**Background**

Tool-room grinders finish deep bores and recesses with small mounted wheels. Our customers' machines need a compact three-phase motor spindle with a long, slim quill. The machine holds it by the quill, and the setter adjusts its depth by hand. We expect to sell 300 a year.

**Goals**

- At least 110 W at the shaft, at 20,000 rpm or more under load.
- Nose at least 80 mm ahead of the depth stop at the longest setting, adjustable by at least 15 mm.
- No resonance of shaft or clamped body below 30,000 rpm. Balance grade G1.
- Tool change with hand tools, without opening the motor.
- Casing at most 30 K above the shop.
- Works cost at most 900 euros; tooling at most 5,000 euros.

**Constraints**

- At most 250 mm long, 60 mm high and 1.8 kg. There is room on both sides for connections.
- Machine clamp: 23 mm H6 bore, 45 mm long, closing evenly. Behind it is a 27 mm counterbore, 20 mm deep. The depth stop bears on the rear face.
- Tools: ER11 mini collets to ISO 15488, nut thread M13 x 0.75, nut 16 mm across.
- Converter: three phases, 125 V at 400 Hz, at most 1.1 A, with a relay for 130 C thermistors. M12 power plug, M-coded, 5 poles and earth. Insulation test 2 kV.
- Dry, filtered air at 0.5 to 0.8 bar through 4.3 x 3 mm hose, at most 50 litres a minute.
- Grinding force at the nose: 20 N across, 30 N along either way. A hand may lean on the body with 300 N.
- Abrasive dust and coolant mist all day.

The maker is a machine-accessory firm with turning, milling, grinding and assembly. Its suppliers cover castings, forgings, mouldings, extrusions, pressings, sheet work, springs, rubber, heat treatment, coatings and coil winding.

## Design

**A long quill with a motor hanging on it**

The converter settles the poles. At 400 Hz a two-pole field turns at 24,000 rpm and a four-pole field at 12,000, so it has to be two poles. I aim for 130 W at 22,990 rpm, a slip of 4.2%. The torque is 130 / 2,407 rad/s = 0.054 N m, which is almost nothing. Stiffness, heat and dirt will shape this spindle, not strength.

The worst load is the hand. 300 N on the rear cover acts up to 163 mm behind the clamp's edge, which is 49 N m. A 23 mm barrel with a 14 mm bore has a section modulus of about 1,030 mm³, so it sees 47 MPa. Steel carries that easily. I choose nitriding steel 31CrMoV9, which takes a hard skin for the clamp and can be ground afterwards.

The quill is a separate steel piece, bolted by a rear flange through an aluminium front shield into a square block. Making quill and body in one would need a large steel blank, and the housing alone would gain about 0.4 kg: its 76 cm³ weighs 0.21 kg in aluminium and 0.60 kg in steel. At about 1.6 kg in all, I can't spend that under a 1.8 kg limit.

For depth, an M26 x 0.75 thread behind the barrel carries a 38 mm square steel plate, 10.5 mm thick. The thread fits the clamp's counterbore, and the plate moves 19.5 mm on it. A lock screw in its edge presses a brass tip on the thread, so the thread isn't bruised.

**Where the shaft is held**

Axial force comes both ways. One sprung bearing at each end, with a 35 N spring, would have only 5 N left under a 30 N pull. So a matched angular contact pair, 10 x 19 x 5 mm, stands back to back at the nose and locates the shaft both ways. A 10 x 22 x 6 mm bearing sits behind it, 109.5 mm from middle to middle. Its outer ring slides against a 35 N wave spring, so the shaft can grow as it warms. The 20 N side force at the tip, 24 mm ahead of the pair's middle, puts 24 N on the pair and 4 N on the rear bearing.

I could leave out that rear bearing and support the shaft at its tail. The span would then be about 182 mm, and stiffness falls with the cube: 4.6 times softer. The rotor therefore hangs behind the rear bearing.

That leaves the tool change. The setter holds the shaft by a hexagon on its tail, under a rubber plug, with a 6 mm box spanner. I allow 160 N of side force there. On an unsupported 9 mm shaft this would move the rotor's far end by more than 0.2 mm, the whole air gap. A sealed 607 bearing in the rear cover takes it, with its own light spring. It also screens the motor room when the plug is pulled, though its non-contact seals leave a fine gap.

The front pair's preload is rigid and depends on microns of fit. I pick each pair by its marked bore to sit 0.001 to 0.003 mm tight on the journal. That costs gauging time, but at 300 a year it is bearable.

**A two-pole motor under a 60 mm roof**

The height limit suggests a 45 mm stator in a body 50 mm high and 60 mm wide. The roof is then 2.5 mm thick over the bore, while the 7.5 mm side walls have room for screws and air ducts. The connector box goes on one side and the air fitting on the other, as height is scarce and width isn't.

Twelve slots with 60 wires each give 120 turns a phase. The flux is 72 V / (4.44 x 400 Hz x 120) = 0.34 mWb. Over a 22.5 mm bore and a 40 mm stack that is about 0.4 T in the gap, and about 1 T in the 2.3 mm teeth. Wire of 0.53 mm carries 0.95 A at 4.3 A/mm². The air gap is 0.2 mm.

The rotor has 16 copper bars of 2 mm, brazed into copper end rings. Die-cast aluminium is the usual answer. It conducts at best 0.6 times as well, so the same power needs more slip and turns more heat loose in the rotor, where cooling is poorest. Copper gives 130 x 0.042 / 0.958 = 5.7 W there. A casting die would also eat the tooling money.

The 22.1 mm rotor can't pass the quill's 14 mm bore, so it goes on once the shaft is in the quill. A taper of 1 in 50 and an M8 x 0.75 nut make it run true, and let it come off for a bearing change.

**Air does two jobs, and never crosses a bearing**

A rubbing seal on the 13 mm nose would run at 15.6 m/s, with heat and wear right beside the front pair. I use air instead. It enters the shield through an M5 port and divides. One share goes down a 1.2 mm duct in the quill's wall, passes behind the front outer rings and enters a labyrinth in the nose cap, which has 0.25 mm of clearance round the shaft. The narrow duct meters the flow. The larger share runs three times along the housing's near wall through 3 mm ducts and leaves at the rear.

I estimate 9 litres a minute for the nose and 35 for cooling. The cooling share is about 0.7 g/s, which carries off 0.7 W for each kelvin. O-rings at both spigots keep the motor room a dead end.

**What 300 a year will pay for**

Each core takes about 114 sheets of 0.35 mm. A progressive die would break the tooling limit, so the sheets are laser-cut, then bonded for the stator and welded for the rotor. The cut edges need width: the rotor's 0.3 mm bridges are reached only by grinding.

The housing is sawn from an extruded 6063-T6 profile, about 23 m a year. A plain profile die is the one tool I want, as it saves milling the outline every time. This asks for one constant section. Shield, cover, block, connector box and lid are milled from 6061-T6, with inside corners that a cutter can reach. Spigot and bearing or quill seat are cut in one set-up, because they centre the rotor.

Shaft and quill are turned, nitrided and ground, so they have run-out grooves at threads and shoulders. Spacer, nuts, nose cap and thrust ring are turned from 42CrMo4, and their clamping faces are ground. Bearings, springs, O-rings, thermistors, terminals, socket, fitting and all screws but the lock screw are bought.

**Putting it together**

1. Wind and varnish the stator, shrink it into the warm housing and pin it with a dog-point screw. Solder its leads to five terminals in the wall.
2. Slide the front pair and spacer onto the shaft, put the shaft into the quill from the front, and screw in the nose cap. Its thread locker also closes the air duct's drilled front end.
3. From the rear, add spring, thrust ring, rear bearing and locknut. Fit shield and block, then draw up the rotor.
4. Trim-balance the whole in its own bearings. G1 at this speed allows an offset of only 0.4 µm. Press on the tail bearing.
5. Slide this unit into the housing and close the cover.
6. Solder the socket's leads through the window under the box lid. Add fitting, depth plate and labels; run in and test.

**Check against the brief**

- Power, speed and current: 130 W, 22,990 rpm and 0.95 A by calculation; to be tested.
- Reach: met, 90 mm at the longest setting. Adjustment: 19.5 mm, met in travel only; see the next line.
- Resonance: missed. I estimate 73,000 rpm for the shaft, but 29,000 for the body rocking on the quill at the longest reach. With some 10 mm of barrel free behind the clamp it falls near running speed. The 23 mm clamp bore sets this. Before release, every reach, the longest too, therefore needs a rest that ties the body to the machine, up, down and sideways, without bending the quill. Where the buyer's machines can't carry one, the miss stands; where they can, it costs a part and one more step at each depth setting, and the resonance is to be measured with it at the longest and shortest reach. Its hold on the machine, its stiffness and the way it follows the 19.5 mm of adjustment are still to be worked out, and the model doesn't have it.
- Balance G1: to be tested on every spindle.
- Tool change: met, through the plugged well.
- Casing: I estimate a 20 K rise; to be tested.
- Length: met, 224 mm. Height: met, 50.1 mm over the label and 53.7 mm with the depth plate turned on its corner.
- Mass: met, about 1.6 kg.
- Clamp, collet, plug, hose and thermistor relay: met by the chosen interfaces: a 23 mm h5 barrel, of whose 65 mm the clamp and its travel need 45 + 19.5 = 64.5 mm (the last 3.5 mm are a 22.4 mm neck, so at the longest setting the clamp grips 42 of its 45 mm), an ER11 seat with M13 x 0.75, an M-coded M12 socket with 5 poles and earth, a 4.3 x 3 mm hose fitting and 130 C thermistors. At every setting the clamp closes over a front bearing, where the wall is 2 mm, so its effect on the preload is to be tested.
- Air: about 44 litres a minute estimated; to be tested over 0.5 to 0.8 bar.
- Grinding and hand loads: met for strength, with 47 MPa in the quill, whose steel yields at about 800 MPa. At the flange the hand makes 27 N m, and two of the M3 screws hold it 33 mm from the flange's far edge: 27 / (2 x 0.033) = 0.4 kN each. Even a class 8.8 screw of this size yields only at about 3 kN.
- Dust and mist: to be tested. The air must be on before the shaft turns.
- Insulation, 2 kV: to be tested on every spindle. The terminals are bought for a 2 kV AC test, as a 1 kV type would fall short by half. The test peaks at 2.8 kV. The bare pins stand 2.4 mm from the nearest earthed metal, the earth screw's head. At 1.3 kV per mm, a low value for air in an uneven field, that gap holds 3.1 kV.
- Works cost and tooling: not costed. Parts, assembly hours and the profile die must be priced against the 900 and 5,000 euros before release. Laser-cut cores, the sawn profile and bought bearings serve them.

Service is the other price. The bearings are changed as a set, the front pair is picked again, and the unit is rebalanced.

design.py (build123d, millimetres) builds the pieces and their assembly, and ends with product, the parts list, where each made piece names the folder of its shop programs. Its other words: bodies: what moves as one, the first standing still; joins: how the copies of a body hold; joints: a tree, each at 0 in the pose drawn; after: joints that move first; holds_by: the pair that keeps a setting, or hand, or load; stops: copies that meet at the end of a range; order: each copy with the way it comes from, and how far; show: about six seconds of the product at work; stands: false if it is held, hung or bolted down; mounted: what a wall, door or bench holds; comes_out: pulls right out; along: threaded on before the wire is fixed; part_of: the larger machine; in_place: wound, tied or threaded where it sits; yearly: how many are made in a year; spec: the ratings, loads, sizes and flows of such a product; harnesses: wires and cables with their ends, holds and runs, cut to length; tolerances: datums, sizes and fits that matter, by piece. Part 1 of 2:

FILE: design.py
"""Precision grinding motor spindle: three-phase, 125 V, 400 Hz, 130 W, 22,990 rpm."""
from math import cos, radians, sin, sqrt, tan

from build123d import *


VOLTS, HERTZ, AMPS, WATTS = 125, 400, 0.95, 130  # fuses and thermistor relay are in the machine's converter

# Section of housing, shield and cover: flat sides, roof and belly of two slopes and an arc
BODY_W, SIDE_H = 60, 38  # the belly mirrors the roof
CROWN_R, CROWN_W, BLEND_R = 25, 23, 10
HOUSING_L, SHIELD_L, COVER_L = 76, 18, 13.5
CORNER_Y, CORNER_Z, NOTCH_R = 26.2, 16.5, 3.2
SHIELD_NOTCH, COVER_NOTCH = 3, 2.5
M3, M3_CLEAR, CORNER_TAP = 3, 3.4, 12
SPIGOT_L, SPIGOT_PLAY = 3, 0.02
SEAL_CORD, SEAL_SEAT = 1, 1.4  # an O-ring at the root of each spigot, squeezed 20% by the bore's chamfer
COVER_RECESS, COVER_BOSS, COVER_WALL = 40, 24, 4
SHIELD_RECESS, SHIELD_WEB = 42, 10
WELL_D = 14  # a box spanner goes in here to hold the shaft at a tool change

# Air at 0.8 bar. Four fifths cool the housing; one fifth seals the nose. None passes a bearing or the winding
PORT_Z, PORT_D, PORT_CORE, PORT_TAP = 6, 5, 4.2, 6  # M5 air port, from the shield's front face
FEED_D, FEED_ANGLE = 2.5, 20  # from the port to the first cooling duct
DUCT_D, DUCT_Y, DUCT_PITCH, CHANNEL_H = 3, 26.5, 5, 2.5  # three passes along the near wall, then out at the rear
AIR_D, AIR_Z, AIR_GROOVE = 2.5, 111.5, (110, 114.5)  # from the port into the quill's wall
BYPASS_D, BYPASS_R, BYPASS_L = 1.2, 9.7, 114  # meters the sealing air, and leads it behind the outer rings to the nose cap

# Square block and depth plate
SQUARE, BLOCK_L, PLATE_L = 38, 12, 10.5
LOCK_D, LOCK_SINK, LOCK_SLOT_W = 6, 7.4, 1
LOCK_L, LOCK_SLOT_L, LOCK_END = 5, 1.5, 0.4  # M6 x 0.75, as long as the plate's wall allows
PAD_D, PAD_L, PAD_STEM, PAD_STEM_L, PAD_PRESS = 4.5, 0.8, 3, 1.8, 0.03  # brass tip of the screw
PAD_HOLE_L, REAM_STOCK, REAM_CLEAR = 2, 0.2, 0.6

# Quill; lengths run from its front face
BARREL_D, BARREL_L, NECK_D, NECK_L = 23, 65, 22.4, 3.5  # h5 for the machine's clamp
THREAD_D, THREAD_L, PITCH = 26, 30, 0.75  # M26 x 0.75 depth thread
SEAT_D, FLANGE_D, FLANGE_L, FLANGE_PCD, FLANGE_TAP = 28, 41.5, 4, 35, 8
SLEEVE_D, SLEEVE_R, QUILL_L, QUILL_BORE = 26, 1, 131.5, 14
FLANGE_Z = BARREL_L + THREAD_L + BLOCK_L + SHIELD_WEB
RELIEF, SEAT_RELIEF, UNDERCUT = 1.5, 0.8, 0.2  # width of run-out grooves and of those under bearings, depth of reliefs
THREAD_DEPTH = 0.6  # of a run-out groove
EDGE = 0.3  # chamfers

# Bearings: bore, outside, width, ball
FRONT_BEARING = (10, 19, 5, 2.4)  # 71800 C, a matched pair back to back, which locates the shaft both ways
REAR_BEARING = (10, 22, 6, 3.2)  # 71900 C, its outer ring slides
TAIL_BEARING = (7, 19, 6, 3)  # 607 in the cover, which steadies rotor and spanner; its outer ring slides
REAR_SEAT, TAIL_SEAT, BALLS = REAR_BEARING[1] + 0.01, TAIL_BEARING[1] + 0.01, 11
CAP_D, CAP_L, CAP_THREAD = 20, 13.5, 8.5  # ring nut M20 x 0.75
CAP_RECESS, CAP_RECESS_L, CAP_GAP = 16.5, 5, 0.25  # room for the collet nut, and the air seal
CAP_SLOT_W, CAP_SLOT_L = 3, 1.5
LABYRINTH, LABYRINTH_D, LABYRINTH_W, CAP_RIM = (6.5, 9.5), 15.5, 1.5, 1
JETS, JET_D, JET_Z = 4, 1.5, LABYRINTH[1] + LABYRINTH_W / 2  # the sealing air enters the inner groove
SPRING_D, SPRING_BORE, SPRING_L = 21.5, 18, 5  # wave spring as fitted, 35 N
TAIL_SPRING_D, TAIL_SPRING_BORE, TAIL_SPRING_L = 18.5, 15.5, 2  # wave spring as fitted, 20 N
RING_L, RING_PILOT, RING_PILOT_L, RING_BORE = 1.5, 17.5, 2, 15.5
SPACER_D, SPACER_PLAY, SLIP = 13, 0.01, 0.03
NUT_D, NUT_L, NUT_FACE, NUT_FACE_L = 15.5, 7, 13.6, 0.5  # bearing nut M10 x 0.75; backed off, it jacks the rotor loose
NUT_FLATS, NUT_FLATS_L = 13, 2.5
ROTOR_NUT_D, ROTOR_NUT_FACE, ROTOR_NUT_FLATS, ROTOR_NUT_FLATS_L = 12, 10, 10, 5
ROTOR_NUT_TAP, ROTOR_NUT_CORE_L = 10, 12

# Shaft; lengths run from its tip
NOSE_D, NOSE_OUT, NOSE_THREAD = 13, 5.5, 10  # ER11 mini chuck, ISO 15488: M13 x 0.75
ER_MOUTH, ER_ANGLE, ER_BORE, ER_DEPTH = 11, 8, 7.5, 17  # ER11 collet seat
JOURNAL_D, WAIST_D, SPACER_SEAT = FRONT_BEARING[0], 9.6, 6
JOURNAL_FIT = JOURNAL_D + 0.002  # js4; the pair is picked by its marked bore to sit 0.001 to 0.003 tight, as more raises its preload
REAR_FIT = JOURNAL_D + 0.001  # j5, which the warmed front pair slides over
TAIL_D, LEAD_IN = TAIL_BEARING[0], 0.7
TAIL_FIT = TAIL_D + 0.008  # m5, as no nut clamps this ring; backed off, the rotor nut pushes it off
ROTOR_SEAT, TAPER, TAIL_THREAD, TAIL_THREAD_L = 9, 50, 8, 8  # the rotor sits on a taper of 1 in 50, held by a nut M8 x 0.75
DRAW_UP = 0.2  # along the taper: 4.7 kN from the nut, and a grip of 18 N m
SHAFT_L, KEY_AF, KEY_D, KEY_L, CENTRE_D = 218.5, 5.95, 6.8, 7, 3  # hexagon for a 6 mm box spanner

# Motor: two poles, 12 slots, 16 copper bars
STATOR_D, STATOR_BORE, STACK_L, STACK_X = 45, 22.5, 40, 16
SLOTS, SLOT_IN, SLOT_OUT, SLOT_MOUTH, SLOT_R, TOOTH_W = 12, 12.3, 18.3, 1.8, 0.8, 2.3
LINER_T, LINER_CUFF, LINER_SLIT = 0.2, 1.5, 0.2
WEDGE_W, WEDGE_T = 2.9, 0.5  # closes the liner from within
CONDUCTORS, WIRE_D = 60, 0.53  # in each slot
COIL_IN, COIL_OUT, COIL_GAP, COIL_L = 14.5, 20, 2, 13  # end coils
TAPE_T, TAPE_L = 0.3, 4.5  # over their crowns
SENSOR_D, SENSOR_X, SENSOR_R = 3, 9.5, 19
ROTOR_D, BARS, BAR_D, BAR_HOLE, BAR_PCD = 22.1, 16, 2, 2.1, 19.4  # air gap 0.2, bridges 0.3
END_RING_D, END_RING_BORE, END_RING_L = 21.8, 13, 2
STATOR_SHRINK = 0.05
DOG_X, DOG_THREAD, DOG_SCREW_L, DOG_D, DOG_L = STACK_X + STACK_L / 2, 4, 8, 2.5, 2  # keeps the stator from turning when the housing runs hot
DOG_HOLE, DOG_FLOOR = 2.6, 21.2  # spotted through the housing after shrinking

# Connector box; lengths run from its front end, heights from its sole
BOX_X, BOX_L, BOX_W = 2, 55, 30
STEP_L, STEP_H, DECK_H, DECK_R, TOWER_X, TOWER_H = 7, 21, 17, 3, 38, 29
LID_H, LID_R, LID_WALL, LID_PLAY, LID_TAP = 7.5, 1.5, 2, 0.1, 6
RIB_X, RIB_H = 33.5, 13.5  # across the lid's rear end
SCREW_Y, M25, M25_CLEAR, M25_BORE = 11.5, 2.5, 2.9, 5
BOX_SCREWS = [(x, y) for x in (3.5, BOX_L - 4) for y in (-SCREW_Y, SCREW_Y)]
LID_SCREWS = [(STEP_L + 3, SCREW_Y), (RIB_X - 2.5, -SCREW_Y)]
ROOM_X, ROOM_W, ROOM_H, ROOM_R = (4, 51), 15, 13, 3.5
WINDOW_X = (STEP_L + 4, TOWER_X - 6)
SOCKET_X, SOCKET_D, SOCKET_HEX, SOCKET_L, SOCKET_TAP = (TOWER_X + BOX_L) / 2, 12, 2.5, 10, 12  # M12 x 1
GASKET_T, GASKET_PLAY, REBATE_W, REBATE_H = 1.5, 0.25, 2.5, 1.2  # squeezed 20% when metal meets metal
LEAD_X, LEAD_D, SIDE_TAP = 10.5, 7, 5.5  # in the housing's far side
POST_X, POST_Z = (16.5, 22, 27.5), 3.5  # five solder terminals and the earth screw stand under the lid
POSTS = {"U": (POST_X[0], POST_Z), "V": (POST_X[1], POST_Z), "W": (POST_X[2], POST_Z), "PTC1": (POST_X[0], -POST_Z), "PTC2": (POST_X[1], -POST_Z)}
EARTH_X, EARTH_Z = POST_X[2], -POST_Z
POST_SHANK, POST_PRESS, POST_SHANK_L, POST_D, POST_L = 3, 0.1, 3.5, 4, 4
POST_PIN, POST_ROOT, POST_H = 1.5, 2.5, 10
EARTH_LUG, EARTH_WASHER = 0.8, 0.7

# Rating plate and test label
RATING_L, RATING_W, RATING_T, RATING_R = 43, 36, 0.5, 1.5
RIVETS, RIVET_D, RIVET_L = [(-19, -13.5), (19, 13.5)], 1.6, 4
LABEL_L, LABEL_W, LABEL_T, LABEL_R = 72, 35, 0.1, 3

# Stations along the axis; x = 0 is the housing's front face
AXIS_H = CROWN_R
BLOCK_X = -SHIELD_L - BLOCK_L
QUILL_X = BLOCK_X - THREAD_L - BARREL_L
SHAFT_X = QUILL_X - NOSE_OUT
FRONT_X = QUILL_X + CAP_L
SPACER_X = FRONT_X + 2 * FRONT_BEARING[2]
REAR_X = 0
SPRING_X = REAR_X - RING_L - SPRING_L
NUT_X = REAR_X + REAR_BEARING[2]
ROTOR_NUT_X = STACK_X + STACK_L
TAIL_X = HOUSING_L - SPIGOT_L
PORT_X = PORT_Z - SHIELD_L
SOLE_Y = BODY_W / 2
CORNERS = [(y, z) for y in (-CORNER_Y, CORNER_Y) for z in (-CORNER_Z, CORNER_Z)]
DUCTS = [(-DUCT_Y, -k * DUCT_PITCH) for k in range(3)]
COVER_DUCTS = [(y, -z) for y, z in DUCTS]
FLANGE_HOLES = [(FLANGE_PCD / 2 * cos(radians(a)), FLANGE_PCD / 2 * sin(radians(a))) for a in range(45, 360, 90)]
UP = (Align.CENTER, Align.CENTER, Align.MIN)
DOWN = (Align.CENTER, Align.CENTER, Align.MAX)


def groove(d, z0, z1, root):
    """Corners of a square groove in a diameter d."""
    return [(d, z0), (root, z0), (root, z1), (d, z1)]


def half_section(*points):
    """Sketch for a revolve about z, from (diameter, z) corners."""
    with BuildSketch(Plane.XZ) as section:
        Polygon(*[(d / 2, z) for d, z in points], align=None)
    return section.sketch


def body_section():
    crease = (CROWN_W / 2, sqrt(CROWN_R**2 - (CROWN_W / 2) ** 2))
    with BuildSketch() as section:
        with BuildLine() as outline:
            Polyline((BODY_W / 2, 0), (BODY_W / 2, SIDE_H / 2), crease)
            RadiusArc(crease, (-crease[0], crease[1]), -CROWN_R)
            Polyline((-crease[0], crease[1]), (-BODY_W / 2, SIDE_H / 2), (-BODY_W / 2, 0))
            mirror(about=Plane.XZ)
        make_face()
        fillet(section.vertices().filter_by_position(Axis.X, -CROWN_W, CROWN_W), BLEND_R)
    return section.sketch


def corner_notches():
    with BuildSketch() as notches:
        with GridLocations(2 * (CORNER_Y + 2 * NOTCH_R), 2 * (CORNER_Z + 2 * NOTCH_R), 2, 2):
            RectangleRounded(6 * NOTCH_R, 6 * NOTCH_R, NOTCH_R)
    return notches.sketch


def channel(start, end):
    """Turns the cooling air from one duct into the next."""
    with BuildSketch() as slot, Locations((Vector(start) + Vector(end)) / 2):
        SlotCenterToCenter(DUCT_PITCH, DUCT_D, rotation=90)
    return slot.sketch


def make_housing():
    with BuildPart() as housing:
        extrude(body_section(), HOUSING_L)
        with Locations(-Plane.XY, Plane.XY.offset(HOUSING_L)):
            CounterSinkHole(STATOR_D / 2, STATOR_D / 2 + SEAL_SEAT, HOUSING_L, 90)
            with Locations(*CORNERS):
                Hole(M3 / 2, CORNER_TAP)
        with Locations(*DUCTS):
            Hole(DUCT_D / 2)
        with Locations(Plane((BODY_W / 2, 0, 0), (0, 0, 1), (1, 0, 0))):
            with Locations((LEAD_X, 0)):
                Hole(LEAD_D / 2, BODY_W / 4)
            with Locations((EARTH_X, -EARTH_Z)):
                Hole(M3 / 2, BODY_W / 4)
            with Locations(*[(x, -z) for x, z in POSTS.values()]):
                Hole(POST_SHANK / 2, POST_SHANK_L + 0.5)
            with Locations((DOG_X, 0)):
                Hole(DOG_THREAD / 2, BODY_W / 4)
            with Locations(*[(BOX_X + x, y) for x, y in BOX_SCREWS]):
                Hole(M25 / 2, SIDE_TAP)
        with Locations(Plane((-BODY_W / 2, 0, HOUSING_L / 2), (0, 0, 1), (-1, 0, 0))), Locations(*RIVETS):
            Hole(RIVET_D / 2, RIVET_L + 0.5)
    return housing.part


FEED_WAY, FEED_L = Vector(sin(radians(FEED_ANGLE)), 0, -cos(radians(FEED_ANGLE))), (SHIELD_L - PORT_Z) / cos(radians(FEED_ANGLE))


def make_front_shield():
    with BuildPart() as shield:
        extrude(body_section(), SHIELD_L)
        Cylinder((STATOR_D - SPIGOT_PLAY) / 2, SHIELD_L + SPIGOT_L, align=UP)
        extrude(corner_notches(), SHIELD_NOTCH, mode=Mode.SUBTRACT)
        with Locations((0, 0, SHIELD_L + SPIGOT_L)):
            CounterBoreHole(SEAT_D / 2, SHIELD_RECESS / 2, SHIELD_L + SPIGOT_L - SHIELD_WEB)
            with Locations(*CORNERS, *FLANGE_HOLES):
                Hole(M3_CLEAR / 2)
        with Locations(Plane((-BODY_W / 2, 0, PORT_Z), z_dir=(-1, 0, 0))):
            CounterBoreHole(PORT_CORE / 2, PORT_D / 2, PORT_TAP, BODY_W / 2)
        with Locations(Plane((*DUCTS[0], SHIELD_L), z_dir=-FEED_WAY)):
            Hole(FEED_D / 2, FEED_L)
        extrude(channel(*DUCTS[1:]).moved(Pos(Z=SHIELD_L)), -CHANNEL_H, mode=Mode.SUBTRACT)
    return shield.part


def make_rear_cover():
    with BuildPart() as cover:
        extrude(body_section(), -COVER_L)
        extrude(corner_notches().moved(Pos(Z=-COVER_L)), COVER_NOTCH, mode=Mode.SUBTRACT)
        Cylinder((STATOR_D - SPIGOT_PLAY) / 2, SPIGOT_L, align=UP)
        with BuildSketch(Plane.XY.offset(SPIGOT_L)):
            Circle(COVER_RECESS / 2)
            Circle(COVER_BOSS / 2, mode=Mode.SUBTRACT)
        extrude(amount=COVER_WALL - COVER_L - SPIGOT_L, mode=Mode.SUBTRACT)
        with Locations((0, 0, SPIGOT_L)):
            CounterBoreHole(WELL_D / 2, TAIL_SEAT / 2, TAIL_BEARING[2] + TAIL_SPRING_L)
            with Locations(*CORNERS):
                Hole(M3_CLEAR / 2)
            with Locations(COVER_DUCTS[2]):
                Hole(DUCT_D / 2)
        extrude(channel(*COVER_DUCTS[:2]), -CHANNEL_H, mode=Mode.SUBTRACT)
    return cover.part


def make_block():
    with BuildPart() as block:
        Box(SQUARE, SQUARE, BLOCK_L, align=UP)
        Hole(SEAT_D / 2 + SLIP)
        with Locations((0, 0, BLOCK_L)), Locations(*FLANGE_HOLES):
            Hole(M3 / 2, FLANGE_TAP)
    return block.part


def make_depth_plate():
    with BuildPart() as plate:
        Box(SQUARE, SQUARE, PLATE_L, align=UP)
        Hole(THREAD_D / 2)
        with Locations(Plane((0, SQUARE / 2, PLATE_L / 2), z_dir=(0, 1, 0))):
            CounterSinkHole(LOCK_D / 2, LOCK_SINK / 2, SQUARE / 2, 90)
    return plate.part


def make_lock_pad():
    with BuildPart() as pad:
        Cylinder(PAD_D / 2, PAD_L, align=DOWN)
        Cylinder((PAD_STEM + PAD_PRESS) / 2, PAD_STEM_L, align=UP)
    return pad.part


def make_lock_screw():
    with BuildPart() as screw:
        Cylinder(LOCK_D / 2, LOCK_L, align=DOWN)
        chamfer(screw.edges().filter_by(GeomType.CIRCLE), LOCK_END)
        Box(LOCK_SLOT_W, LOCK_D, LOCK_SLOT_L, align=DOWN, mode=Mode.SUBTRACT)
        with Locations(-Plane.XY.offset(-LOCK_L)):
            CounterBoreHole((PAD_STEM - REAM_STOCK) / 2, PAD_STEM / 2, PAD_HOLE_L, PAD_HOLE_L + REAM_CLEAR)
    return screw.part


# Quill: outlines as (diameter, z), and grooves as (diameter, from, to, root)
THREAD_END = BARREL_L + THREAD_L + 1
FRONT_SEAT_END = SPACER_X - QUILL_X
SHOULDER = [(CAP_RECESS, FRONT_SEAT_END), (QUILL_BORE, FRONT_SEAT_END + (CAP_RECESS - QUILL_BORE) / 2)]
QUILL_SEAT = SEAT_D - SPIGOT_PLAY
QUILL_GROOVES = [
    (BARREL_D, BARREL_L - NECK_L, BARREL_L, NECK_D),
    (THREAD_D, THREAD_END, THREAD_END + RELIEF, THREAD_D - 2 * THREAD_DEPTH),
    (QUILL_SEAT, *AIR_GROOVE, SLEEVE_D),
    (QUILL_SEAT, FLANGE_Z - RELIEF, FLANGE_Z, SEAT_D - 2 * EDGE),
]
BORE_GROOVES = [
    (CAP_D, CAP_THREAD + 1, CAP_THREAD + 1 + RELIEF, CAP_D + UNDERCUT),
    (FRONT_BEARING[1], FRONT_SEAT_END - SEAT_RELIEF, FRONT_SEAT_END, FRONT_BEARING[1] + 2 * UNDERCUT),
]


def make_quill():
    neck, run_out, air, relief = (groove(*g) for g in QUILL_GROOVES)
    cap_run_out, seat_relief = (groove(*g) for g in BORE_GROOVES)
    with BuildPart() as quill:
        revolve(half_section(
            (CAP_D, 0), (BARREL_D - 2 * EDGE, 0), (BARREL_D, EDGE), *neck[:3],
            (THREAD_D - 2 * PITCH, BARREL_L), (THREAD_D, BARREL_L + PITCH), *run_out[:3],
            (QUILL_SEAT - 2 * EDGE, THREAD_END + RELIEF), (QUILL_SEAT, THREAD_END + RELIEF + EDGE), *air, *relief[:3],
            (FLANGE_D, FLANGE_Z), (FLANGE_D, FLANGE_Z + FLANGE_L), (SLEEVE_D, FLANGE_Z + FLANGE_L), (SLEEVE_D, QUILL_L),
            (REAR_SEAT, QUILL_L), (REAR_SEAT, SPRING_X - QUILL_X), (QUILL_BORE, SPRING_X - QUILL_X),
            *SHOULDER[::-1], *seat_relief[2::-1], (FRONT_BEARING[1], cap_run_out[2][1]), *cap_run_out[2::-1],
        ), Axis.Z)
        fillet(quill.edges().filter_by(GeomType.CIRCLE).filter_by_position(Axis.Z, FLANGE_Z + FLANGE_L, QUILL_L - 1).sort_by(SortBy.RADIUS)[0], SLEEVE_R)
        with Locations((0, 0, FLANGE_Z + FLANGE_L)), Locations(*FLANGE_HOLES):
            Hole(M3_CLEAR / 2, FLANGE_L)
        with Locations(Plane((-SEAT_D / 2, 0, AIR_Z), z_dir=(-1, 0, 0))):
            Hole(AIR_D / 2, SEAT_D / 2 - BYPASS_R)
        with Locations((-BYPASS_R, 0)):
            Hole(BYPASS_D / 2, BYPASS_L)
    return quill.part


# Shaft
COLLAR_Z, ROTOR_Z = FRONT_X - SHAFT_X, STACK_X - SHAFT_X
WAIST = (SPACER_X + SPACER_SEAT - SHAFT_X, REAR_X - SPACER_SEAT - SHAFT_X)
NUT_Z, TAIL_Z = NUT_X - SHAFT_X, TAIL_X + TAIL_BEARING[2] - SHAFT_X
NUT_THREAD = (NUT_Z + RELIEF, ROTOR_Z - END_RING_L)
ROTOR_THREAD = (ROTOR_Z + STACK_L, ROTOR_Z + STACK_L + TAIL_THREAD_L)
CONE = [(ROTOR_SEAT - (z - ROTOR_Z) / TAPER, z) for z in (NUT_THREAD[1] + RELIEF, ROTOR_THREAD[0] - RELIEF)]
ER_CONE_L = (ER_MOUTH - ER_BORE) / 2 / tan(radians(ER_ANGLE))
SHAFT_GROOVES = [
    (NOSE_D, NOSE_THREAD, NOSE_THREAD + RELIEF, NOSE_D - 2 * THREAD_DEPTH),
    (JOURNAL_FIT, COLLAR_Z, COLLAR_Z + SEAT_RELIEF, WAIST_D),
    (JOURNAL_D, NUT_Z, NUT_THREAD[0], JOURNAL_D - 2 * THREAD_DEPTH),
    (ROTOR_SEAT, NUT_THREAD[1], CONE[0][1], ROTOR_SEAT - 2 * UNDERCUT),
    (TAIL_THREAD, CONE[1][1], ROTOR_THREAD[0], TAIL_THREAD - 2 * THREAD_DEPTH),
    (TAIL_FIT, ROTOR_THREAD[1], ROTOR_THREAD[1] + RELIEF, KEY_D),
]


def thread_start(d, z):
    return [(d, z - PITCH / 2), (d - PITCH, z)]


def make_shaft():
    nose_run_out, relief, nut_run_out, cone_relief, rotor_run_out, tail_relief = (groove(*g) for g in SHAFT_GROOVES)
    with BuildPart() as shaft:
        revolve(half_section(
            (0, ER_DEPTH), (ER_BORE, ER_DEPTH), (ER_BORE, ER_CONE_L), (ER_MOUTH, 0),
            (NOSE_D - 1, 0), (NOSE_D, 0.5), *nose_run_out, (NOSE_D, COLLAR_Z), *relief[1:],
            (JOURNAL_FIT, WAIST[0]), (WAIST_D, WAIST[0] + 1), (WAIST_D, WAIST[1] - 1), (REAR_FIT, WAIST[1]),
            (REAR_FIT, NUT_Z - LEAD_IN), (WAIST_D, NUT_Z), *nut_run_out[1:], *thread_start(JOURNAL_D, NUT_THREAD[1]),
            *cone_relief[1:3], *CONE, *rotor_run_out[1:], *thread_start(TAIL_THREAD, ROTOR_THREAD[1]), *tail_relief[1:],
            (TAIL_FIT, TAIL_Z), (KEY_D, TAIL_Z + LEAD_IN), (KEY_D, SHAFT_L - 0.5), (KEY_D - 1, SHAFT_L),
            (CENTRE_D, SHAFT_L), (0, SHAFT_L - CENTRE_D / 2 / tan(radians(30))),
        ), Axis.Z)
        with BuildSketch(Plane.XY.offset(SHAFT_L)):
            Circle(KEY_D)
            RegularPolygon(KEY_AF / 2, 6, major_radius=False, mode=Mode.SUBTRACT)
        extrude(amount=-KEY_L, mode=Mode.SUBTRACT)
    return shaft.part


CAP_PILOT, CAP_BORE = FRONT_BEARING[1] - 2 * SLIP, NOSE_D + 2 * CAP_GAP


def make_nose_cap():
    with BuildPart() as cap:
        revolve(half_section(
            (CAP_RECESS, 0), (CAP_D, 0), (CAP_D, CAP_THREAD - 0.5), (CAP_PILOT, CAP_THREAD), (CAP_PILOT, CAP_L),
            (CAP_RECESS, CAP_L), (CAP_RECESS, CAP_L - CAP_RIM), (CAP_BORE, CAP_L - CAP_RIM), (CAP_BORE, CAP_RECESS_L), (CAP_RECESS, CAP_RECESS_L),
        ), Axis.Z)
        with Locations(*[(0, 0, z) for z in LABYRINTH]):
            Cylinder(LABYRINTH_D / 2, LABYRINTH_W, align=UP, mode=Mode.SUBTRACT)
        with Locations((0, 0, JET_Z)), PolarLocations(CAP_PILOT / 2, JETS):
            Cylinder(JET_D / 2, CAP_PILOT - CAP_BORE, rotation=(0, 90, 0), mode=Mode.SUBTRACT)
        Box(CAP_D, CAP_SLOT_W, CAP_SLOT_L, align=UP, mode=Mode.SUBTRACT)
    return cap.part


def tube(outside, bore, length):
    with BuildPart() as ring:
        Cylinder(outside / 2, length, align=UP)
        Hole(bore / 2)
    return ring.part


def make_spacer():
    return tube(SPACER_D, JOURNAL_D + SPACER_PLAY, REAR_X - SPACER_X)


RING_D = REAR_BEARING[1] - 0.1


def make_thrust_ring():
    with BuildPart() as ring:
        Cylinder(RING_D / 2, RING_L, align=UP)
        Cylinder(RING_PILOT / 2, RING_PILOT_L, align=DOWN)
        Hole(RING_BORE / 2)
    return ring.part


def make_locknut():
    with BuildPart() as nut:
        Cylinder(NUT_D / 2, NUT_L - NUT_FACE_L, align=UP)
        with Locations((0, 0, NUT_L - NUT_FACE_L)), GridLocations(0, NUT_FLATS + NUT_D, 1, 2):
            Box(NUT_D, NUT_D, NUT_FLATS_L, align=DOWN, mode=Mode.SUBTRACT)
        Cylinder(NUT_FACE / 2, NUT_FACE_L, align=DOWN)
        Hole(JOURNAL_D / 2)
    return nut.part


ROTOR_NUT_L = TAIL_X - ROTOR_NUT_X


def make_rotor_nut():
    """It runs true on the tail journal, and is the tail bearing's shoulder."""
    with BuildPart() as nut:
        Cylinder(ROTOR_NUT_D / 2, ROTOR_NUT_L - NUT_FACE_L, align=UP)
        with Locations((0, 0, ROTOR_NUT_L)), GridLocations(0, ROTOR_NUT_FLATS + ROTOR_NUT_D, 1, 2):
            Box(ROTOR_NUT_D, ROTOR_NUT_D, ROTOR_NUT_FLATS_L, align=DOWN, mode=Mode.SUBTRACT)
        Cylinder(ROTOR_NUT_FACE / 2, ROTOR_NUT_L, align=UP)
        with Locations(-Plane.XY):
            CounterBoreHole((TAIL_THREAD - PITCH) / 2, TAIL_THREAD / 2, ROTOR_NUT_TAP, ROTOR_NUT_CORE_L)
        Hole((TAIL_D + SLIP) / 2)
    return nut.part


def slot_half_width(radius):
    half = radians(180 / SLOTS)
    return radius * tan(half) - TOOTH_W / 2 / cos(half)


def slot_section(inset=0):
    """A stator slot on the x axis, between parallel teeth."""
    with BuildSketch() as slot:
        near, far = slot_half_width(SLOT_IN), slot_half_width(SLOT_OUT)
        Polygon((SLOT_IN, -near), (SLOT_OUT, -far), (SLOT_OUT, far), (SLOT_IN, near), align=None)
        fillet(slot.vertices(), SLOT_R)
        if inset:
            offset(amount=-inset)
    return slot.sketch


def make_stator_core(stock=0):
    slot = slot_section()
    with BuildPart() as core:
        with BuildSketch():
            Circle((STATOR_D + STATOR_SHRINK + stock) / 2)
            Circle((STATOR_BORE - stock) / 2, mode=Mode.SUBTRACT)
            with PolarLocations(0, SLOTS):
                add(slot, mode=Mode.SUBTRACT)
            with PolarLocations(SLOT_IN, SLOTS):
                Rectangle(4, SLOT_MOUTH, mode=Mode.SUBTRACT)
        extrude(amount=STACK_L)
        if not stock:
            with Locations((DOG_FLOOR, 0, DOG_X - STACK_X)):
                Cylinder(DOG_HOLE / 2, DOG_L, rotation=(0, 90, 0), align=UP, mode=Mode.SUBTRACT)
    return core.part


def make_slot_liner():
    """Its lips are folded shut over the wires."""
    with BuildPart() as liner:
        extrude(slot_section() - slot_section(LINER_T), STACK_L / 2 + LINER_CUFF, both=True)
        with Locations((SLOT_IN, 0)):
            Box(1, LINER_SLIT, 2 * STACK_L, mode=Mode.SUBTRACT)
    return liner.part


WEDGE_R = SLOT_IN + LINER_T


def make_slot_wedge():
    with BuildPart() as wedge:
        Box(STACK_L + 2 * LINER_CUFF, WEDGE_W, WEDGE_T, align=UP)
    return wedge.part


def end_coil():
    section = half_section(
        (2 * (WEDGE_R + WEDGE_T + LINER_T), -COIL_GAP), (2 * COIL_IN, -2 * COIL_GAP - 1), (2 * COIL_IN, -COIL_L),
        (2 * COIL_OUT, -COIL_L), (2 * COIL_OUT, -COIL_GAP))
    return fillet(section.vertices().sort_by_distance((0, 0, 0))[1:], 1.5)


def make_coil_tape():
    coil = end_coil()
    with BuildPart() as tape:
        revolve(offset(coil, TAPE_T, mode=Mode.PRIVATE) - coil, Axis.Z)
        split(bisect_by=Plane.XY.offset(TAPE_L - COIL_L), keep=Keep.BOTTOM)
    return tape.part


def make_winding():
    coil, wires = end_coil(), split(slot_section(LINER_T), Plane.YZ.offset(WEDGE_R + WEDGE_T))
    with BuildPart() as winding:
        revolve(coil, Axis.Z)
        mirror(about=Plane.XY.offset(STACK_L / 2))
        with BuildSketch(Plane.XY.offset(-COIL_GAP)), PolarLocations(0, SLOTS):
            add(wires)
        extrude(amount=STACK_L + 2 * COIL_GAP)
        with Locations((0, 0, SENSOR_X - STACK_X)), PolarLocations(SENSOR_R, 3):
            Cylinder(SENSOR_D / 2, SENSOR_D, rotation=(0, 90, 0), mode=Mode.SUBTRACT)
    return winding.part


ROTOR_BORE = [(ROTOR_SEAT - (z + DRAW_UP) / TAPER, z) for z in (0, STACK_L)]


def make_rotor_core():
    with BuildPart() as core:
        revolve(half_section(*ROTOR_BORE, (ROTOR_D, STACK_L), (ROTOR_D, 0)), Axis.Z)
        with PolarLocations(BAR_PCD / 2, BARS):
            Hole(BAR_HOLE / 2)
    return core.part


def make_rotor_bar():
    with BuildPart() as bar:
        Cylinder(BAR_D / 2, STACK_L + 2 * END_RING_L, align=UP)
    return bar.part


def make_end_ring():
    with BuildPart() as ring:
        with BuildSketch():
            Circle(END_RING_D / 2)
            Circle(END_RING_BORE / 2, mode=Mode.SUBTRACT)
            with PolarLocations(BAR_PCD / 2 + BAR_HOLE, BARS):
                SlotCenterToCenter(2 * BAR_HOLE, BAR_HOLE, mode=Mode.SUBTRACT)
        extrude(amount=END_RING_L)
    return ring.part


def room_section(x0, x1, margin=0):
    with BuildSketch() as room, Locations(((x0 + x1) / 2, 0)):
        RectangleRounded(x1 - x0 + 2 * margin, ROOM_W + 2 * margin, ROOM_R + margin)
    return room.sketch


def make_connector_box():
    with BuildPart() as box:
        with BuildSketch(Plane.XZ) as side:
            Polygon((0, 0), (BOX_L, 0), (BOX_L, TOWER_H), (TOWER_X, TOWER_H), (TOWER_X, DECK_H),
                    (STEP_L, DECK_H), (STEP_L, STEP_H), (0, STEP_H), align=None)
            fillet(side.vertices().sort_by_distance((TOWER_X, DECK_H))[0], DECK_R)
        extrude(amount=BOX_W / 2, both=True)
        extrude(room_section(*ROOM_X), ROOM_H, mode=Mode.SUBTRACT)
        extrude(room_section(*WINDOW_X), DECK_H, mode=Mode.SUBTRACT)
        extrude(room_section(*ROOM_X, REBATE_W), REBATE_H, mode=Mode.SUBTRACT)
        extrude(room_section(*WINDOW_X, REBATE_W).moved(Pos(Z=DECK_H)), -REBATE_H, mode=Mode.SUBTRACT)
        with Locations((0, 0, TOWER_H)):
            with Locations((SOCKET_X, 0)):
                CounterBoreHole((SOCKET_D - 1) / 2, SOCKET_D / 2, SOCKET_TAP, TOWER_H - ROOM_H + 1)
            with Locations(*BOX_SCREWS):
                CounterBoreHole(M25_CLEAR / 2, M25_BORE / 2, TOWER_H - STEP_H)
        with Locations((0, 0, DECK_H)), Locations(*LID_SCREWS):
            Hole(M25 / 2, LID_TAP)
    return box.part


LID_X = (STEP_L + LID_PLAY, TOWER_X - LID_PLAY)


def rib_section():
    with BuildSketch() as rib, Locations(((RIB_X + LID_X[1]) / 2, 0)):
        Rectangle(LID_X[1] - RIB_X, BOX_W - 2 * LID_R)
    return rib.sketch


def make_box_lid():
    with BuildPart() as lid:
        with Locations((sum(LID_X) / 2, 0)):
            Box(LID_X[1] - LID_X[0], BOX_W, LID_H, align=UP)
        fillet(lid.edges().filter_by(Axis.X).group_by(Axis.Z)[-1], LID_R)
        fillet(lid.edges().filter_by(Axis.Y).group_by(Axis.Z)[0].sort_by(Axis.X)[-1], DECK_R)
        extrude(rib_section().moved(Pos(Z=LID_H)), RIB_H - LID_H)
        extrude(room_section(*WINDOW_X), LID_H - LID_WALL, mode=Mode.SUBTRACT)
        with Locations(*LID_SCREWS):
            Hole(M25_CLEAR / 2)
    return lid.part


def gasket(span):
    with BuildPart() as frame:
        extrude(room_section(*span, REBATE_W - GASKET_PLAY), GASKET_T)
        extrude(room_section(*span, GASKET_PLAY), GASKET_T, mode=Mode.SUBTRACT)
    return frame.part


def make_box_gasket():
    return gasket(ROOM_X)


def make_lid_gasket():
    return gasket(WINDOW_X)


def make_rating_plate():
    with BuildPart() as plate:
        with BuildSketch():
            RectangleRounded(RATING_L, RATING_W, RATING_R)
            with Locations(*RIVETS):
                Circle(RIVET_D / 2 + 0.1, mode=Mode.SUBTRACT)
        extrude(amount=RATING_T)
    return plate.part


def make_test_label():
    roof = body_section()
    with BuildPart() as label:
        extrude(offset(roof, LABEL_T, mode=Mode.PRIVATE) - roof, LABEL_L / 2, both=True)
        with BuildSketch(Plane.ZX):
            RectangleRounded(LABEL_L, LABEL_W, LABEL_R)
        extrude(amount=BODY_W, mode=Mode.INTERSECT)
    return label.part


# Bought parts
def bearing_rings(bore, outside, width, ball, angular=True):
    """The outer ring, with its low shoulder below if angular, and the inner ring with its balls; no cage or seals"""
    pitch_r, land = (bore + outside) / 4, 0.3 * ball
    with BuildPart() as outer:
        add(tube(outside, 2 * (pitch_r + land), width))
        if angular:
            Cylinder(pitch_r + 0.45 * ball, width / 2, align=UP, mode=Mode.SUBTRACT)
        with Locations((0, 0, width / 2)):
            Torus(pitch_r, ball / 2 + 0.02, mode=Mode.SUBTRACT)
    with BuildPart() as inner:
        add(tube(2 * (pitch_r - land), bore, width))
        with Locations((0, 0, width / 2)), PolarLocations(pitch_r, BALLS):
            Sphere(ball / 2)
    return outer.part, inner.part


def cap_screw(d, length, head_d, head_h, key):
    with BuildPart() as screw:
        Cylinder(d / 2, length, align=DOWN)
        Cylinder(head_d / 2, head_h, align=UP)
        chamfer(screw.edges().group_by(Axis.Z)[-1], d / 12)
        with BuildSketch(Plane.XY.offset(head_h)):
            RegularPolygon(key / 2, 6, major_radius=False)
        extrude(amount=-0.55 * d, mode=Mode.SUBTRACT)
    return screw.part


def pan_screw(d, length, head_d, head_h):
    with BuildPart() as screw:
        revolve(half_section((0, -length), (d, -length), (d, 0), (head_d, 0), (head_d, 0.45 * head_h), (0.6 * head_d, head_h), (0, head_h)), Axis.Z)
        with Locations((0, 0, head_h)), PolarLocations(0, 2, angular_range=180):
            Box(head_d / 2, d / 5, head_h, mode=Mode.SUBTRACT)
    return screw.part


def dog_screw():
    with BuildPart() as screw:
        Cylinder(DOG_THREAD / 2, DOG_SCREW_L - DOG_L, align=DOWN)
        Cylinder(DOG_D / 2, DOG_SCREW_L, align=DOWN)
        with BuildSketch():
            RegularPolygon(1, 6, major_radius=False)
        extrude(amount=-2.5, mode=Mode.SUBTRACT)
    return screw.part


def drive_rivet():
    # The ridges of its grooves grip the drilled hole; drawn smooth
    with BuildPart() as rivet:
        Cylinder(1.4, 1.1, align=UP)
        fillet(rivet.edges().sort_by(Axis.Z)[-1], 1)
        Cylinder(RIVET_D / 2, RIVET_L, align=DOWN)
    return rivet.part


def lead_bush():
    with BuildPart() as bush:
        Cylinder(LEAD_D / 2 - 0.05, 8, align=DOWN)
        Cylinder(LEAD_D / 2 + 0.75, 0.8, align=UP)
        Hole(LEAD_D / 2 - 0.6)
    return bush.part


def terminal():
    """The insulator, and its pin."""
    with BuildPart() as pin, Locations((0, 0, POST_ROOT)):
        Cylinder(POST_PIN / 2, POST_H - POST_ROOT, align=UP)
        Cylinder(POST_PIN / 2 + 0.4, 0.5, align=UP)
    with BuildPart() as insulator:
        Cylinder((POST_SHANK + POST_PRESS) / 2, POST_SHANK_L, align=DOWN)
        Cylinder(POST_D / 2, POST_L, align=UP)
        add(pin.part, mode=Mode.SUBTRACT)
    return insulator.part, pin.part


def tail_cap():
    # Its sealing ribs are drawn as one band
    with BuildPart() as cap:
        Cylinder(WELL_D / 2 + 1.5, 4, align=UP)
        fillet(cap.edges().sort_by(Axis.Z)[-1], 1)
        Cylinder(WELL_D / 2 + 0.5, 4, align=DOWN)
        Cylinder(WELL_D / 2 - 1.5, 4, align=DOWN, mode=Mode.SUBTRACT)
    return cap.part


def thermistors():
    """Three beads in series, one on each phase."""
    with BuildPart() as chain:
        with PolarLocations(SENSOR_R, 3):
            Cylinder(SENSOR_D / 2, SENSOR_D, rotation=(0, 90, 0))
        revolve(half_section((2 * COIL_OUT + 0.2, -0.4), (2 * COIL_OUT + 1.8, -0.4), (2 * COIL_OUT + 1.8, 0.4), (2 * COIL_OUT + 0.2, 0.4)), Axis.Z, 240)
    return chain.part


PIN_R, CUP_L, PLUG_IN = 2.5, 3, 9


def socket():
    """M12 power inlet with solder cups: five pins, and an earth pin that is joined to the shell."""
    with BuildPart() as inlet:
        with BuildSketch():
            RegularPolygon(7, 6, major_radius=False)
        extrude(amount=SOCKET_HEX)
        Cylinder(SOCKET_D / 2, SOCKET_L, align=DOWN)
        Cylinder(SOCKET_D / 2, SOCKET_HEX + PLUG_IN, align=UP)
        with Locations((0, 0, SOCKET_HEX + PLUG_IN)):
            Hole(4.1, PLUG_IN)
        with Locations((0, 0, -SOCKET_L - CUP_L)), PolarLocations(PIN_R, 6):
            Cylinder(0.5, CUP_L + SOCKET_L + SOCKET_HEX + 7, align=UP)
    return inlet.part


SEAL_L, HEX_AF, HEX_L, RED_D, RED_L, BLUE_L = 1, 8, 12, 10, 6.5, 7.5
STUD_L, UNION_D, UNION_L, AIR_BORE = 5.5, 6, 4, 2


def air_fitting():
    with BuildPart() as fitting:
        with BuildSketch():
            RegularPolygon(HEX_AF / 2, 6, major_radius=False)
        extrude(amount=HEX_L)
        revolve(half_section((0, 0), (HEX_AF, 0), (HEX_AF + 4, 1), (HEX_AF + 4, HEX_L), (0, HEX_L)), Axis.Z, mode=Mode.INTERSECT)
        Cylinder(PORT_D / 2, STUD_L, align=DOWN)
        Cylinder(UNION_D / 2, HEX_L + RED_L + UNION_L, align=UP)
        Cylinder(1.7, HEX_L + RED_L + BLUE_L - 1, align=UP)
        Hole(AIR_BORE / 2)
    return fitting.part


def hose_nut():
    with BuildPart() as nut:
        Cylinder(4.4, BLUE_L, align=UP)
        with PolarLocations(4.3, 6):
            Cylinder(0.5, BLUE_L, align=UP)
        Cylinder(UNION_D / 2, UNION_L + 1, align=UP, mode=Mode.SUBTRACT)
        Hole(2.25)
    return nut.part


def axial(x):
    """A piece's z along the spindle, its y up."""
    return Plane((x, 0, AXIS_H), (0, 1, 0), (1, 0, 0)).location


def far_side(x, y):
    return Plane((x, y, AXIS_H), (1, 0, 0), (0, 1, 0)).location


def near_side(x, out):
    return Plane((x, -BODY_W / 2 - out, AXIS_H), (1, 0, 0), (0, -1, 0)).location

LOCK_X = BLOCK_X - PLATE_L / 2

if __name__ == "__main__":
    front_outer, front_inner = bearing_rings(*FRONT_BEARING)
    rear_outer, rear_inner = bearing_rings(*REAR_BEARING)
    tail_outer, tail_inner = bearing_rings(*TAIL_BEARING, angular=False)
    flip, slots = Rot(X=180), [axial(STACK_X + STACK_L / 2) * turn for turn in PolarLocations(0, SLOTS)]
    front_seats, rear_seat = [axial(FRONT_X), axial(SPACER_X) * flip], axial(NUT_X) * flip
    bar, end_ring, wedge, tape = make_rotor_bar(), make_end_ring(), make_slot_wedge(), make_coil_tape()
    (post, pin), posts = terminal(), [far_side(x, SOLE_Y) * Pos(Y=-z) for x, z in POSTS.values()]
    o_ring = Torus((STATOR_D + SEAL_CORD) / 2, SEAL_CORD / 2)
    liner, rivet, box_screw = make_slot_liner(), drive_rivet(), cap_screw(2.5, 25, 4.5, 2.5, 2)
    m3x20, m3x25, lid_screw = cap_screw(3, 20, 5.5, 3, 2.5), cap_screw(3, 25, 5.5, 3, 2.5), cap_screw(2.5, 12, 4.5, 2.5, 2)
    on_box, on_earth = far_side(BOX_X, SOLE_Y), far_side(EARTH_X, SOLE_Y) * Pos(Y=-EARTH_Z)
    assembly = Compound(children=[
        axial(0) * make_housing(),  # Housing-1
        axial(-SHIELD_L) * make_front_shield(),  # Front shield-1
        axial(HOUSING_L) * flip * make_rear_cover(),  # Rear cover-1
        *[axial(x) * o_ring for x in (0.4 * SEAL_CORD, HOUSING_L - 0.4 * SEAL_CORD)],  # Spigot seal
        axial(BLOCK_X) * make_block(),  # Block-1
        axial(QUILL_X) * make_quill(),  # Quill-1
        axial(BLOCK_X - PLATE_L) * make_depth_plate(),  # Depth plate-1
        Pos(LOCK_X, 0, AXIS_H + THREAD_D / 2 + PAD_L) * make_lock_pad(),  # Lock pad-1
        Pos(LOCK_X, 0, AXIS_H + THREAD_D / 2 + PAD_L + LOCK_L) * make_lock_screw(),  # Lock screw-1
        axial(SHAFT_X) * make_shaft(),  # Shaft-1
        axial(QUILL_X) * make_nose_cap(),  # Nose cap-1
        *[seat * front_outer for seat in front_seats],  # Front bearing outer ring
        *[seat * front_inner for seat in front_seats],  # Front bearing inner ring
        rear_seat * rear_outer,  # Rear bearing outer ring-1
        rear_seat * rear_inner,  # Rear bearing inner ring-1
        axial(TAIL_X) * tail_outer,  # Tail bearing outer ring-1
        axial(TAIL_X) * tail_inner,  # Tail bearing inner ring-1
        axial(TAIL_X + TAIL_BEARING[2]) * tube(TAIL_SPRING_D, TAIL_SPRING_BORE, TAIL_SPRING_L),  # Tail spring-1
        axial(SPACER_X) * make_spacer(),  # Spacer-1
        axial(SPRING_X) * tube(SPRING_D, SPRING_BORE, SPRING_L),  # Preload spring-1
        axial(REAR_X - RING_L) * make_thrust_ring(),  # Thrust ring-1
        axial(NUT_X + NUT_FACE_L) * make_locknut(),  # Locknut-1
        axial(STACK_X) * make_rotor_core(),  # Rotor core-1
        *[axial(STACK_X - END_RING_L) * place * bar for place in PolarLocations(BAR_PCD / 2, BARS)],  # Rotor bar
        *[axial(x) * end_ring for x in (STACK_X - END_RING_L, STACK_X + STACK_L)],  # End ring
        axial(ROTOR_NUT_X) * make_rotor_nut(),  # Rotor nut-1
        axial(STACK_X) * make_stator_core(),  # Stator core-1
        *[slot * liner for slot in slots],  # Slot liner
        *[slot * Pos(X=WEDGE_R) * Rot(Y=90) * wedge for slot in slots],  # Slot wedge
        axial(STACK_X) * make_winding(),  # Winding-1
        *[end * tape for end in (axial(STACK_X), axial(STACK_X + STACK_L) * flip)],  # Coil tape
        axial(SENSOR_X) * thermistors(),  # Thermistor chain-1
        *[axial(QUILL_X + FLANGE_Z + FLANGE_L) * Pos(*at) * m3x20 for at in FLANGE_HOLES],  # Flange screw
        *[axial(SHIELD_NOTCH - SHIELD_L) * Pos(*at) * flip * m3x25 for at in CORNERS],  # Shield screw
        *[axial(HOUSING_L + COVER_L - COVER_NOTCH) * Pos(*at) * m3x20 for at in CORNERS],  # Cover screw
        axial(HOUSING_L + COVER_L) * tail_cap(),  # Tail cap-1
        far_side(DOG_X, DOG_FLOOR + DOG_SCREW_L) * dog_screw(),  # Stator screw-1
        far_side(LEAD_X, SOLE_Y) * lead_bush(),  # Lead bush-1
        *[place * post for place in posts],  # Terminal insulator
        *[place * pin for place in posts],  # Terminal pin
        on_box * make_box_gasket(),  # Box gasket-1
        on_box * make_connector_box(),  # Connector box-1
        on_box * Pos(Z=DECK_H - REBATE_H) * make_lid_gasket(),  # Lid gasket-1
        on_box * Pos(Z=DECK_H) * make_box_lid(),  # Box lid-1
        on_box * Pos(SOCKET_X, 0, TOWER_H) * socket(),  # Socket-1
        *[on_box * Pos(*at, STEP_H) * box_screw for at in BOX_SCREWS],  # Box screw
        *[on_box * Pos(*at, DECK_H + LID_H) * lid_screw for at in LID_SCREWS],  # Lid screw
        on_earth * tube(6, 3.2, EARTH_WASHER),  # Earth washer-1
        on_earth * Pos(Z=EARTH_WASHER + EARTH_LUG) * pan_screw(3, 8, 5.6, 2.4),  # Earth screw-1
        near_side(PORT_X, 0) * tube(HEX_AF, PORT_D, SEAL_L),  # Fitting seal-1
        near_side(PORT_X, SEAL_L) * air_fitting(),  # Air fitting-1
        near_side(PORT_X, SEAL_L + HEX_L) * tube(RED_D, UNION_D, RED_L),  # Marking ring-1
        near_side(PORT_X, SEAL_L + HEX_L + RED_L) * hose_nut(),  # Hose nut-1
        near_side(HOUSING_L / 2, 0) * make_rating_plate(),  # Rating plate-1
        *[near_side(HOUSING_L / 2, RATING_T) * Pos(*at) * rivet for at in RIVETS],  # Drive rivet
        axial(HOUSING_L / 2) * make_test_label(),  # Test label-1
    ])


def made(folder, material, finish, *threads):
    return {"folder": folder, "material": material, "finish": finish, "threads": list(threads)}


def thread(male, d, pitch, start, end):
    return {"male": male, "d": d, "pitch": pitch, "from": [0, 0, start], "to": [0, 0, end]}


def fit(d, z, size, **more):
    return {"at": [0, 0, z], "d": d, "size": size, **more}


def copies(name, count):
    return [f"{name}-{n + 1}" for n in range(count)]


def put(names, way, travel):
    return {"put": [names] if isinstance(names, str) else names, "from": way, "travel": travel}


FRONT, REAR, FAR, NEAR, ABOVE = [-1, 0, 0], [1, 0, 0], [0, 1, 0], [0, -1, 0], [0, 0, 1]
FRONT_NAME = "angular contact bearing 71800 C P4 10x19x5, matched back to back with light preload, greased"
REAR_NAME = "angular contact bearing 71900 C P4 10x22x6, greased"
TAIL_NAME = "deep groove ball bearing 607-2RZ C3 P5 7x19x6, sealed and greased"
POST_NAME = "press-fit stand-off solder terminal for a 3 mm hole, PTFE with a tinned brass pin, for a 2 kV AC test"
INNER_RINGS = [*copies("Front bearing inner ring", 2), "Rear bearing inner ring-1", "Tail bearing inner ring-1"]
AIR_IN = [PORT_X, -BODY_W / 2 - HEX_L - RED_L, AXIS_H]
CUP_Y = SOLE_Y + TOWER_H - SOCKET_L - CUP_L
CUPS = {pin: [BOX_X + SOCKET_X + PIN_R * cos(radians(a)), CUP_Y, AXIS_H + PIN_R * sin(radians(a))]
        for pin, a in zip(("1", "2", "3", "4", "5", "PE"), (180, 120, 60, 0, 300, 240))}


PHASES = {net: (f"AWG24 PTFE {colour}", AMPS) for net, colour in (("U", "brown"), ("V", "black"), ("W", "grey"))}
SENSES = {net: ("AWG26 PTFE white", 0.01) for net in ("PTC1", "PTC2")}
WIRES = PHASES | SENSES
CUTS = {"U": (9, 20), "V": (13, 14), "W": (18, 8), "PTC1": (12, 20), "PTC2": (17, 14)}  # free lengths to each terminal, from the bush and from the socket's fork


def terminal_end(net, height, way):
    """A wire on a terminal's pin, which it leaves toward the lane between the two rows."""
    x, z = POSTS[net]
    out = Vector(way, 0, -z / POST_Z / 2).normalized()
    at = Vector(x, SOLE_Y + height, AXIS_H + z) + out * POST_PIN / 2
    return {"on": f"Terminal pin-{list(POSTS).index(net) + 1}", "by": "solder", "at": list(at), "out": list(out)}


def stator_leads(name, source, x, y, wires, offset):
    """Leads from the end coil, potted in the bush and soldered to the foot of the terminals."""
    return {"name": name, "after": f"Terminal pin-{len(POSTS)}",
            "ends": {"coil": {"on": source, "by": "lead", "at": [x, y, AXIS_H], "out": FAR, "row": ABOVE, "pitch": 1.1},
                     **{net: terminal_end(net, POST_L + 1.5, -1) for net in wires}},
            "holds": {"bush": {"by": "glue", "on": "Lead bush-1", "at": [LEAD_X + offset, SOLE_Y - 1, AXIS_H], "along": FAR}},
            "runs": [["coil", 9, "bush"], *[["bush", CUTS[net][0], net] for net in wires]],
            "wires": [[net, f"coil.{n + 1}", f"{net}.1", *wires[net]] for n, net in enumerate(wires)]}


product = {
    "name": "Precision grinding motor spindle",
    "yearly": 300,
    "part_of": "grinding machine",
    "stands": False,
    "mounted": ["Quill-1"],
    "pieces": {
        "Housing": made("housing", "aluminium 6063-T6", "aluminium"),
        "Front shield": made("front_shield", "aluminium 6061-T6", "aluminium"),
        "Rear cover": made("rear_cover", "aluminium 6061-T6", "aluminium"),
        "Block": made("block", "aluminium 6061-T6", "aluminium"),
        "Quill": made("quill", "nitriding steel 31CrMoV9", "steel",
                      thread(True, THREAD_D, PITCH, BARREL_L, THREAD_END), thread(False, CAP_D, PITCH, 0, CAP_THREAD + 1)),
        "Depth plate": made("depth_plate", "steel C45", "steel", thread(False, THREAD_D, PITCH, 0, PLATE_L)),
        "Lock pad": made("lock_pad", "brass C360", "brass"),
        "Lock screw": made("lock_screw", "alloy steel 42CrMo4", "blackened steel", thread(True, LOCK_D, PITCH, 0, -LOCK_L)),
        "Shaft": made("shaft", "nitriding steel 31CrMoV9", "steel",
                      thread(True, NOSE_D, PITCH, 0, NOSE_THREAD), thread(True, JOURNAL_D, PITCH, *NUT_THREAD), thread(True, TAIL_THREAD, PITCH, *ROTOR_THREAD)),
        "Nose cap": made("nose_cap", "alloy steel 42CrMo4", "blackened steel", thread(True, CAP_D, PITCH, 0, CAP_THREAD)),
        "Spacer": made("spacer", "alloy steel 42CrMo4", "steel"),
        "Thrust ring": made("thrust_ring", "alloy steel 42CrMo4", "steel"),
        "Locknut": made("locknut", "alloy steel 42CrMo4", "blackened steel", thread(False, JOURNAL_D, PITCH, -NUT_FACE_L, NUT_L - NUT_FACE_L)),
        "Rotor core": made("rotor_core", "electrical steel M270-35A", "steel"),
        "Rotor bar": made("rotor_bar", "copper ETP", "copper"),
        "End ring": made("end_ring", "copper ETP", "copper"),
        "Rotor nut": made("rotor_nut", "alloy steel 42CrMo4", "blackened steel", thread(False, TAIL_THREAD, PITCH, 0, ROTOR_NUT_TAP)),
        "Stator core": made("stator_core", "electrical steel M270-35A", "steel"),
        "Slot liner": made("slot_liner", "polyester film", "white plastic"),
        "Slot wedge": made("slot_wedge", "polyester film", "white plastic"),
        "Winding": made("winding", "copper winding", "copper"),
        "Coil tape": made("coil_tape", "insulation winding", "white plastic"),
        "Connector box": made("connector_box", "aluminium 6061-T6", "black paint"),
        "Box lid": made("box_lid", "aluminium 6061-T6", "black paint"),
        "Box gasket": made("box_gasket", "rubber NBR", "black rubber"),
        "Lid gasket": made("lid_gasket", "rubber NBR", "black rubber"),
        "Rating plate": made("rating_plate", "aluminium 5052-H32", "black paint"),
        "Test label": made("test_label", "polyester film", "#d2b04c plastic"),
        "Front bearing outer ring": {"bought": FRONT_NAME, "material": "bearing steel 100Cr6", "finish": "steel"},
        "Front bearing inner ring": {"bought": FRONT_NAME, "material": "bearing steel 100Cr6", "finish": "steel"},
        "Rear bearing outer ring": {"bought": REAR_NAME, "material": "bearing steel 100Cr6", "finish": "steel"},
